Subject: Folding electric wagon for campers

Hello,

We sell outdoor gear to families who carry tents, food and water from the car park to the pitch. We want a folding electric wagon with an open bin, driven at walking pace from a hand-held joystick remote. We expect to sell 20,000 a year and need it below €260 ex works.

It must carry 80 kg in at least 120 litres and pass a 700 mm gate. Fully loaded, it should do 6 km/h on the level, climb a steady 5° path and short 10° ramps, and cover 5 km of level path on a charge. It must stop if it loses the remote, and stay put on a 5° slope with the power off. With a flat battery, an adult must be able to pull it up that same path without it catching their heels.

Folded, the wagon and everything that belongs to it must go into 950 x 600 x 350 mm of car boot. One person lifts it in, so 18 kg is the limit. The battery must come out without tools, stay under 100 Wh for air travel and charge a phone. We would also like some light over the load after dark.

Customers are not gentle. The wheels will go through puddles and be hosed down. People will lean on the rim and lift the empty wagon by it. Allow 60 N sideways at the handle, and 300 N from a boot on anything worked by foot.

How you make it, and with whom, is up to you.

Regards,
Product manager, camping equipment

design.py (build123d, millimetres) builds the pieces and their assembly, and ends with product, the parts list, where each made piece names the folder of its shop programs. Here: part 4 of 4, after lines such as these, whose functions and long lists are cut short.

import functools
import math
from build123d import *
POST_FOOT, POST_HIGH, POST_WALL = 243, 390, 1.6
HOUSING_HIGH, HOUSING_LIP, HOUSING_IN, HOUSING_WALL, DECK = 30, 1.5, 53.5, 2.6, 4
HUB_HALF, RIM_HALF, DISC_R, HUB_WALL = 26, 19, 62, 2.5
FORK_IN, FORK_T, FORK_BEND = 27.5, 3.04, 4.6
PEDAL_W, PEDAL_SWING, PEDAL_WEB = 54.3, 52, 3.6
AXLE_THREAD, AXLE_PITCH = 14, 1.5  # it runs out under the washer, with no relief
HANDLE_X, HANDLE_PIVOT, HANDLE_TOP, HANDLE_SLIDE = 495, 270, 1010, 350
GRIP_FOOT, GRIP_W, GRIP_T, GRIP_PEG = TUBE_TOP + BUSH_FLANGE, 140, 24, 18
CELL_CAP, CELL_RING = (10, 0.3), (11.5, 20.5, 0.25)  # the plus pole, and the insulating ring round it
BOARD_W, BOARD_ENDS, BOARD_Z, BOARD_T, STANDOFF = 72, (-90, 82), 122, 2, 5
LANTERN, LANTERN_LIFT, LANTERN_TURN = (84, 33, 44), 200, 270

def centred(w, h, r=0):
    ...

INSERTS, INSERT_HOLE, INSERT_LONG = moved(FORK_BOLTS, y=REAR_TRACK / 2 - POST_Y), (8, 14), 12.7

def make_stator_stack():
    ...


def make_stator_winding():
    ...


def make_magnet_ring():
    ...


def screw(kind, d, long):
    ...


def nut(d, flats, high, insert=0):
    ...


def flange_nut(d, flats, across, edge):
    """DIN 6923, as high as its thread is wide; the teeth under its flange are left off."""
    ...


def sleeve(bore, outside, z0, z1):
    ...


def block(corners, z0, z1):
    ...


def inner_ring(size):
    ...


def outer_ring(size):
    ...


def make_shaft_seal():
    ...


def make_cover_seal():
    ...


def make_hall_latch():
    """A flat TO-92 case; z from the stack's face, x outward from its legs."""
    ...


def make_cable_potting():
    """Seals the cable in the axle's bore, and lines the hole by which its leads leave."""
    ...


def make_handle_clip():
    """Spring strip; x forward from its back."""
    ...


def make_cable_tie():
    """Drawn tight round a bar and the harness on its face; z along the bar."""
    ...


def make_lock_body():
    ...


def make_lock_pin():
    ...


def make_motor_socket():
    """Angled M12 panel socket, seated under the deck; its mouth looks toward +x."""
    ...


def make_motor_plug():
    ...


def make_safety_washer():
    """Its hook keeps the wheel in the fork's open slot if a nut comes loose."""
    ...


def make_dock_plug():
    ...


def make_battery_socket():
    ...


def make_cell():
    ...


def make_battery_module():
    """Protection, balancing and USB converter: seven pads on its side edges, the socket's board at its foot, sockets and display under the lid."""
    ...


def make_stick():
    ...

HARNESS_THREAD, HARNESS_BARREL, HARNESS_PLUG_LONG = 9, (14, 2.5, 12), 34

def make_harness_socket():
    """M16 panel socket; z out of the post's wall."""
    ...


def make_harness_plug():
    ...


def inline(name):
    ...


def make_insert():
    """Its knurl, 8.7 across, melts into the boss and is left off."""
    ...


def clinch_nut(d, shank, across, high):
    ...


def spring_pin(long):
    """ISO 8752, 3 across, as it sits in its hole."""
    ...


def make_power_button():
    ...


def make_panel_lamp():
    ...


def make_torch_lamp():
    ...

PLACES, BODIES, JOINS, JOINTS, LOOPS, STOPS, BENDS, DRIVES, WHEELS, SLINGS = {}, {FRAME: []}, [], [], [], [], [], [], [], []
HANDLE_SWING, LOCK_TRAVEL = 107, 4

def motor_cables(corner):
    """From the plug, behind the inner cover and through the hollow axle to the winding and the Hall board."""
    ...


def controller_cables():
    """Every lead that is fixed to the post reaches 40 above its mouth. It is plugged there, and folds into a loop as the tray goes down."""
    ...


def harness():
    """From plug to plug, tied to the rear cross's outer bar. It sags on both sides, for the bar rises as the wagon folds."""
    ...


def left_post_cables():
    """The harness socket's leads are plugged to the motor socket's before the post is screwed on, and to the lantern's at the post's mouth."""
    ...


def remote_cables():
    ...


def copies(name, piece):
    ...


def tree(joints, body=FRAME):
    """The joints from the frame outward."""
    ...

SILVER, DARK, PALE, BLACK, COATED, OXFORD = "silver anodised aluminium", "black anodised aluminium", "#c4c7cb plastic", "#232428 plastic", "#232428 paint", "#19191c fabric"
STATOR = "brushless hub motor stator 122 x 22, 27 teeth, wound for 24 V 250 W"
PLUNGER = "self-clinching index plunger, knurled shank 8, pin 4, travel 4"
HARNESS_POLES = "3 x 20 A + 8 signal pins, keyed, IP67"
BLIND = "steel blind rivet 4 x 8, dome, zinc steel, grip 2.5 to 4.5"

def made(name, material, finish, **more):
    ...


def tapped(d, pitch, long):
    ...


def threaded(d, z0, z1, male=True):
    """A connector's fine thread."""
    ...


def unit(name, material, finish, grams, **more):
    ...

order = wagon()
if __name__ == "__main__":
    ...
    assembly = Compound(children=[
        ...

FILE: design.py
        *copies("Fork bolt", screw("ISO7380", 6, 12)),  # Fork bolt
        *copies("Axle bolt", screw("ISO7380", 8, 70)),  # Axle bolt
        *copies("Cloth screw", screw("TAPPING", 4.2, 13)),  # Cloth screw
        *copies("Grip screw", screw("TAPPING", 2.9, 9.5)),  # Grip screw
        *copies("Lantern screw", screw("TAPPING", 2.2, 6.5)),  # Lantern screw
        *copies("Remote screw", screw("TAPPING", 2.2, 9.5)),  # Remote screw
        *copies("Safety washer", make_safety_washer()),  # Safety washer
        *copies("Axle nut", nut(AXLE_THREAD, 22, 11)),  # Axle nut
        *copies("Wheel nut", flange_nut(8, 13, 17.9, 1.2)),  # Wheel nut
        *copies("Stem nut", nut(10, 16, 8.4, 3)),  # Stem nut
        *copies("Harness nut", nut(16, 19, 3)),  # Harness nut
        *copies("Socket nut", nut(12, 14, 3)),  # Socket nut
        *copies("Insert", make_insert()),  # Insert
        *copies("Clinch nut M4", clinch_nut(4, 5.4, 7.9, 2)),  # Clinch nut M4
        *copies("Clinch nut M3", clinch_nut(3, 4.2, 6.3, 1.5)),  # Clinch nut M3
        *copies("Standoff", sleeve(3, 4.2, 0, STANDOFF)),  # Standoff
        *copies("Plug pin", spring_pin(18)),  # Plug pin
        *copies("Mast pin", spring_pin(20)),  # Mast pin
        *copies("Bearing 6002 inner ring", inner_ring("6002")),  # Bearing 6002 inner ring
        *copies("Bearing 6002 outer ring", outer_ring("6002")),  # Bearing 6002 outer ring
        *copies("Bearing 6001 inner ring", inner_ring("6001")),  # Bearing 6001 inner ring
        *copies("Bearing 6001 outer ring", outer_ring("6001")),  # Bearing 6001 outer ring
        *copies("Bearing 608 inner ring", inner_ring("608")),  # Bearing 608 inner ring
        *copies("Bearing 608 outer ring", outer_ring("608")),  # Bearing 608 outer ring
        *copies("Bearing spacer", sleeve(8.2, 12, 7 - HUB_HALF, HUB_HALF - 7)),  # Bearing spacer
        *copies("Axle shim", sleeve(8.2, 12, 0, FORK_IN - HUB_HALF)),  # Axle shim
        *copies("Shaft seal", make_shaft_seal()),  # Shaft seal
        *copies("Cover seal", make_cover_seal()),  # Cover seal
        *copies("Cable potting", make_cable_potting()),  # Cable potting
        *copies("Stator stack", make_stator_stack()),  # Stator stack
        *copies("Stator winding", make_stator_winding()),  # Stator winding
        *copies("Hall latch", make_hall_latch()),  # Hall latch
        *copies("Magnet ring", make_magnet_ring()),  # Magnet ring
        *copies("Handle clip", make_handle_clip()),  # Handle clip
        *copies("Lock body", make_lock_body()),  # Lock body
        *copies("Lock pin", make_lock_pin()),  # Lock pin
        *copies("Harness socket", make_harness_socket()),  # Harness socket
        *copies("Harness plug", make_harness_plug()),  # Harness plug
        *copies("Phase connector", inline("Phase connector")),  # Phase connector
        *copies("Hall connector", inline("Hall connector")),  # Hall connector
        *copies("Lantern connector", inline("Lantern connector")),  # Lantern connector
        *copies("Cable tie", make_cable_tie()),  # Cable tie
        *copies("Motor socket", make_motor_socket()),  # Motor socket
        *copies("Motor plug", make_motor_plug()),  # Motor plug
        *copies("Dock plug", make_dock_plug()),  # Dock plug
        *copies("Battery socket", make_battery_socket()),  # Battery socket
        *copies("Cell", make_cell()),  # Cell
        *copies("Cell ring", sleeve(*CELL_RING[:2], 0, CELL_RING[2])),  # Cell ring
        *copies("Battery module", make_battery_module()),  # Battery module
        *copies("Aerial", block(centred(7, 15, 1), 0, 0.3)),  # Aerial
        *copies("Power button", make_power_button()),  # Power button
        *copies("Panel lamp", make_panel_lamp()),  # Panel lamp
        *copies("Remote cell", block(centred(31.5, 20, 1), 0, 6)),  # Remote cell
        *copies("Torch lamp", make_torch_lamp()),  # Torch lamp
        *copies("Thumb stick", make_stick()),  # Thumb stick
    ])
    product = {
        "name": "Folding electric wagon",
        "yearly": 20000,
        "pieces": {
            **made("Battery post", "aluminium 6063-T6", SILVER),
            **made("Lantern post", "aluminium 6063-T6", SILVER),
            **made("Right front post", "aluminium 6063-T6", SILVER),
            **made("Left front post", "aluminium 6063-T6", SILVER),
            **made("Front cap", "PA6-GF30", PALE),
            **made("Battery cap", "PA6-GF30", PALE),
            **made("Lantern cap", "PA6-GF30", PALE),
            **made("Right rear housing", "PA6-GF30", BLACK),
            **made("Left rear housing", "PA6-GF30", BLACK),
            **made("Right front housing", "PA6-GF30", BLACK),
            **made("Left front housing", "PA6-GF30", BLACK),
            **made("Lower bracket", "PA6-GF30", BLACK),
            **made("Mirrored lower bracket", "PA6-GF30", BLACK),
            **made("Upper bracket", "PA6-GF30", BLACK),
            **made("Riser guide", "PA6-GF30", BLACK),
            **made("Riser", "aluminium 6063-T6", DARK),
            **made("Scissor bar", "aluminium 6063-T6", DARK),
            **made("Latch bar", "aluminium 6063-T6", DARK),
            **made("Floor rod", "structural steel S355", COATED),
            **made("Floor hub", "aluminium A380", "aluminium"),
            **made("Tow arm", "aluminium 6061-T6", COATED),
            **made("Tow head", "PA6-GF30", BLACK),
            **made("Handle tube", "aluminium 6063-T6", SILVER),
            **made("Handle liner", "aluminium 6063-T6", SILVER),
            **made("Handle slider", "aluminium 6063-T6", SILVER),
            **made("Handle bush", "acetal (POM)", BLACK),
            **made("Handle plug", "acetal (POM)", BLACK),
            **made("Grip half", "PC-ABS", "light grey plastic"),
            **made("Rear fork", "structural steel S355", COATED),
            **made("Caster fork", "structural steel S355", COATED),
            **made("Brake leaf", "stainless spring steel 301", "stainless steel", flexible=True),
            **made("Rear cover", "ASA", BLACK),
            **made("Cable cover", "ASA", BLACK),
            **made("Right caster cover", "ASA", BLACK),
            **made("Left caster cover", "ASA", BLACK),
            **made("Reflector", "acrylic", "white plastic"),
            **made("Caster stem", "bolt steel 23MnB4", "zinc steel"),
            **made("Pedal", "PA6-GF30", "grey plastic"),
            **made("Caster rim", "PA6-GF30", BLACK),
            **made("Tyre", "rubber NR", "black rubber"),
            **made("Motor shell", "aluminium 6061-T6", COATED),
            **made("Motor cover", "aluminium 6061-T6", COATED),
            **made("Motor axle", "steel C45", "zinc steel"),
            **made("Stator carrier", "sintered steel", "steel"),
            **made("Hall board", "FR4", "green"),
            **made("Side panel", "fabric", OXFORD),
            **made("Front panel", "fabric", OXFORD),
            **made("Rear panel", "fabric", OXFORD),
            **made("Bin floor", "fabric", OXFORD),
            **made("Corner tab", "fabric", OXFORD),
            **made("Long pocket", "fabric", OXFORD),
            **made("Middle pocket", "fabric", OXFORD),
            **made("Flat pocket", "fabric", OXFORD),
            **made("Bottle pocket", "fabric", OXFORD),
            **made("Rear pouch", "fabric", OXFORD),
            **made("Gear loops", "fabric", OXFORD),
            **made("Central pull", "fabric", OXFORD),
            **made("Pad cover", "fabric", OXFORD),
            **made("Pad panel", "PP", BLACK),
            **made("Tray", "aluminium 5052-H32", "aluminium"),
            **made("Controller", "FR4", "green"),
            **made("Battery dock", "PC-ABS V0", BLACK),
            **made("Battery case", "ABS V0", BLACK),
            **made("Battery lid", "ABS V0", BLACK),
            **made("Cell holder", "ABS V0", BLACK),
            **made("Cell link", "copper", "copper"),
            **made("Cell tap", "copper", "copper"),
            **made("Cell pad", "foam", "black foam"),
            **made("Lantern mast", "aluminium 6063-T6", SILVER),
            **made("Lantern diffuser", "PC", "white plastic"),
            **made("Lantern lid", "PC", BLACK),
            **made("Lantern board", "FR4", "white"),
            **made("Friction ring", "rubber NBR", "black rubber"),
            **made("Remote base", "PC-ABS", "#b9bcc0 plastic"),
            **made("Remote top", "PC-ABS", BLACK),
            **made("Remote board", "FR4", "green"),
            **made("Key mat", "silicone", "dark grey rubber"),
            **made("Stick cap", "PC-ABS", BLACK),
            **made("Rivet 6x20.8", "cold-heading steel C10C", "zinc steel", set=True),
            **made("Rivet 6x25.8", "cold-heading steel C10C", "zinc steel", set=True),
            **made("Rivet 6x61.2", "cold-heading steel C10C", "zinc steel", set=True),
            **made("Rivet 8x37.8", "cold-heading steel C10C", "zinc steel", set=True),
            # Machine screws come with a locking patch; it is left off their names
            "Rivet washer": unit("large or penny washer ISO7093 M4, 12 x 1, zinc steel", "mild steel", "zinc steel", 0.77),
            "Handle washer": {"bought": "ISO7089 M6"},
            "Blind rivet": unit(BLIND, "mild steel", "zinc steel", 1.2, set=True),
            "Clip rivet": unit("steel blind rivet 4 x 6, dome, zinc steel, grip 1 to 2.5", "mild steel", "zinc steel", 1, set=True),
            "Riser rivet": unit("steel blind rivet 4 x 16, dome, zinc steel, grip 8.5 to 12", "mild steel", "zinc steel", 1.8, set=True),
            "Pivot washer": {"bought": "NYLON M6"},
            "Wave washer": unit("wave spring washer 6.4 x 12 x 0.2, three waves, 1.3 free, 45 N at 0.5", "spring steel", "blackened spring steel", 0.2, flexible=True),
            "Cloth washer": {"bought": "ISO7089 M4"},
            "Stem washer": {"bought": "ISO7089 M10"},
            "Crown washer": unit("large or penny washer ISO7093 M12, 37 x 3, zinc steel", "mild steel", "zinc steel", 22.2),
            "Stem shim": unit("shim ring 12 x 18 x 1, steel, DIN 988", "spring steel", "steel", 1.1),
            "Swivel spacer": unit("spacer sleeve 12.2 x 15 x 33, steel", "mild steel", "zinc steel", 15.5),
            "Post screw": {"bought": "ISO4762 M4x20"},
            "Tray screw": {"bought": "ISO7380 M4x6"},
            "Cap screw": {"bought": "ISO10642 M4x16"},
            "Dock screw": {"bought": "ISO10642 M3x8"},
            "Screw M3x6": {"bought": "ISO7380 M3x6", "finish": "blackened steel"},
            "Screw M3x10": {"bought": "ISO7380 M3x10", "finish": "blackened steel"},
            "Fork bolt": {"bought": "ISO7380 M6x12"},
            "Axle bolt": {"bought": "ISO7380 M8x70"},
            "Cloth screw": {"bought": "TAPPING 4.2x13"},
            "Grip screw": {"bought": "TAPPING 2.9x9.5"},
            "Lantern screw": {"bought": "TAPPING 2.2x6.5"},
            "Remote screw": {"bought": "TAPPING 2.2x9.5"},
            "Safety washer": unit("hooked safety washer for M14 hub motor axles, 26 x 2, zinc steel", "mild steel", "zinc steel", 6.3),
            "Axle nut": unit("hexagon nut M14x1.5, class 8, zinc plated, DIN 934", "steel, class 8", "zinc steel", 23, threads=tapped(AXLE_THREAD, AXLE_PITCH, 11)),
            "Wheel nut": unit("serrated flange nut M8, class 8, zinc plated, DIN 6923", "steel, class 8", "zinc steel", 7.9, threads=tapped(8, 1.25, 8)),
            "Stem nut": {"bought": "ISO7040 M10"},
            "Harness nut": unit("panel nut M16x1, 19 across flats", "nickel brass", "nickel", 2.8, threads=tapped(16, 1, 3)),
            "Socket nut": unit("panel nut M12x1, 14 across flats", "nickel brass", "nickel", 1.1, threads=tapped(12, 1, 3)),
            "Insert": unit("heat-set insert M6 x 12.7, brass, knurl 8.7, for a hole of 8", "brass", "brass", 2.6, threads=tapped(6, 1, -INSERT_LONG)),
            "Clinch nut M4": {"bought": "CLINCH M4"},
            "Clinch nut M3": {"bought": "CLINCH M3"},
            "Standoff": {"bought": "STANDOFF M3x5"},
            "Plug pin": unit("slotted spring pin ISO 8752 3 x 18, heavy duty, 6.32 kN", "spring steel", "oiled spring steel", 0.6, flexible=True),
            "Mast pin": unit("slotted spring pin ISO 8752 3 x 20, heavy duty, 6.32 kN", "spring steel", "oiled spring steel", 0.66, flexible=True),
            "Bearing 6002 inner ring": {"bought": "BEARING 6002"},
            "Bearing 6002 outer ring": {"bought": "BEARING 6002"},
            "Bearing 6001 inner ring": {"bought": "BEARING 6001"},
            "Bearing 6001 outer ring": {"bought": "BEARING 6001"},
            "Bearing 608 inner ring": {"bought": "BEARING 608"},
            "Bearing 608 outer ring": {"bought": "BEARING 608"},
            "Bearing spacer": unit("spacer sleeve 8.2 x 12 x 38, steel", "mild steel", "zinc steel", 18),
            "Axle shim": unit("shim ring 8 x 12 x 1.5", "spring steel", "steel", 0.7),
            "Shaft seal": unit("rotary shaft seal 15 x 30 x 7, type AS, nbr", "rubber NBR", "black rubber", 6),
            "Cover seal": {"bought": "ORING 131x1.5"},
            "Cable potting": unit("silicone potting compound", "silicone", "black rubber", 0.3),
            "Stator stack": unit(STATOR, "laminated silicon steel", "steel", 750),
            "Stator winding": unit(STATOR, "copper", "copper", 270),
            "Hall latch": unit("Hall latch DRV5013, TO-92, 2.5 to 38 V, open drain", "epoxy", "black plastic", 0.1),
            "Magnet ring": unit("brushless hub motor rotor ring 134 x 25, 30 neodymium magnets", "steel ring with neodymium magnets", "nickel", 410),
            "Handle clip": unit("spring clip for 28 mm tube", "spring steel", "blackened spring steel", 11, flexible=True),
            "Lock body": unit(PLUNGER, "zinc steel", "black", 2),
            "Lock pin": unit(PLUNGER, "steel pin with a pa6 knob", "black", 2),
            "Harness socket": unit(f"harness panel socket M16, {HARNESS_POLES}, with leads", "pa66 with gold contacts", "black plastic", 14, threads=[threaded(16, 0, -HARNESS_THREAD), threaded(*HARNESS_BARREL)]),
            "Harness plug": unit(f"harness cable plug, overmoulded, with screw ring, {HARNESS_POLES}", "pa66 with gold contacts", "black plastic", 9, threads=[threaded(HARNESS_BARREL[0], HARNESS_BARREL[1] + 1, HARNESS_BARREL[2], False)]),
            "Phase connector": unit("MT30 inline connector pair, 3 poles, keyed, 15 A, 30 A peak", "nylon with gold contacts", "yellow plastic", 3),
            "Hall connector": unit("inline connector pair, 6 poles, pitch 2, keyed, 2 A", "nylon with tinned contacts", "white plastic", 1),
            "Lantern connector": unit("inline connector pair, 2 poles, pitch 2, keyed, 2 A", "nylon with tinned contacts", "white plastic", 0.4),
            "Cable tie": unit("cable tie 3.6 x 140, nylon, 180 N", "pa66", "black plastic", 0.7, flexible=True),
            "Motor socket": unit("motor panel socket M12, angled, 3 x 20 A + 6 signal pins, keyed, IP66, with leads", "nickel brass", "nickel", 20, threads=[threaded(12, 0, DECK + 6)]),
            "Motor plug": unit("motor cable plug 11.8, overmoulded, push-in, 3 x 20 A + 6 signal pins, keyed, IP66", "pvc with gold contacts", "black rubber", 6),
            "Dock plug": unit("XT60 panel plug with flange, 2 poles, 30 A", "nylon with gold contacts", "yellow plastic", 4),
            "Battery socket": unit("XT60 board socket, upright, 2 poles, 30 A", "nylon with gold contacts", "yellow plastic", 4),
            "Cell": unit("lithium-ion cell 21700, 3.7 V, 4 Ah, 35 A", "steel can, lithium ion", "green plastic", 70),
            "Cell ring": unit("insulating ring for size 21700, fish paper, self-adhesive, 20.5 x 11.5 x 0.25", "card", "dark green", 0.06),
            "Battery module": unit("6S 30 A battery protection and balancing module with thermistor, USB-C 100 W, USB-A 30 W and charge display", "circuit board", "black", 45),
            "Aerial": unit("flexible 2.4 GHz aerial 15 x 7, self-adhesive, with U.FL lead", "polyimide", "black", 0.06),
            "Power button": unit("push-in panel button 12 mm, ribbed body, momentary, 36 V 2 A, IP65", "stainless steel 304", "stainless steel", 5),
            "Panel lamp": unit("push-in LED indicator 5 mm, ribbed body, 3 V 10 mA", "PC", "clear", 0.3),
            "Remote cell": unit("lithium polymer pouch cell 602030, 3.7 V, 300 mAh, with protection board and thermistor", "foil pouch, lithium polymer", "silver foil", 7.7),
            "Torch lamp": unit("white LED 3 V 1 W in a 6 mm lens holder", "PC", "clear", 0.6),
            "Thumb stick": unit("two-axis thumb stick module 15 x 15, 2 x 10 k, self-centring, knurled shaft", "steel and acetal", "steel", 4),
        },
        "bodies": BODIES,
        "joins": JOINS,
        "joints": tree(JOINTS),
        "loops": LOOPS,
        "couples": [{"follows": "left tow gear", "drive": "right tow gear", "ratio": 1, "between": ["Tow arm-2", "Tow arm-1"]}],
        "stops": STOPS,
        "bends": BENDS,
        "slings": SLINGS,
        "rolls": {"along": [1, 0, 0], "wheels": WHEELS},
        "drives": DRIVES,
        "tools": [{"on": "Floor hub-1", "at": [0, 0, POST_FOOT], "payload_kg": 80}],
        "carries": [{"on": ["Pad cover-1"], "newtons": 800}],
        "beside": ["Remote base-1"],
        # Rails: the battery's 22.2 V, 23 A passes its protection module, the XT60 dock and a 30 A fuse to both bridges;
        # buck converters give 12 V, 1 A (gate drivers, lantern) and 5 V, 1 A (Hall latches, beeper, lamps); a regulator gives 3.3 V.
        # Right motor, its Hall latches and thermistor: bridge 1, a phase connector and a Hall plug, the right socket, the 6 mm motor cable.
        # Left motor, likewise: bridge 2, the plugged 6 mm harness, connectors in the left post, its socket and cable. Lantern: the same harness.
        # Power button and both lamps: the panel plug. Radio: the aerial's lead, on the module's U.FL socket.
        # Stop: the power button cuts the gate drivers' 12 V and resets the microcontroller in hardware; a watchdog resets it after 0.2 s.
        # Braking is electrical, as the wagon is also pulled by hand with the power off; it parks on its foot locks. The remote's brake key or
        # a lost link brakes both motors. Above 26 V the bridges short the windings, which take the heat that a full battery cannot. With the
        # battery cut off, the rolling motors feed and wake the controller through the bridges, and it holds the wagon to walking pace.
        # The wagon is steered from the remote and follows nobody by itself. Its motors are sealed; its posts and battery are for dry weather.
        # Remote: a 3.7 V, 0.3 A pouch cell feeds its board, and the board the torch and, only while awake, the stick.
        "cables": [*controller_cables(), harness(), *left_post_cables(), *motor_cables("right rear"), *motor_cables("left rear"), *remote_cables()],
        "order": order,
        "show": [
            {"move": {"roll": 900}, "seconds": 2},
            {"move": {"right swivel": 180, "left swivel": 180, "roll": 780}, "seconds": 0.8},
            {"move": {"roll": 300}, "seconds": 1.2},
            {"move": {"right pedal": PEDAL_SWING, "left pedal": PEDAL_SWING, "lantern.slide": LANTERN_LIFT, "handle lock": LOCK_TRAVEL}, "seconds": 0.8},
            {"move": {"lantern.turn": 90, "handle": 45, "handle slide": HANDLE_SLIDE}, "seconds": 1.2},
            {"light": True, "seconds": 0.6},
        ],
        "spec": {"size": [None, 610, HANDLE_TOP], "grams": 18000, "volts": 22.2, "watts": 500, "loads": [{"joint": "right pedal", "newtons": 300}, {"on": "Grip half-1", "newtons": 60, "way": [0, 1, 0], "at": [HANDLE_X, 0, HANDLE_TOP - GRIP_T / 2]}]},
    }
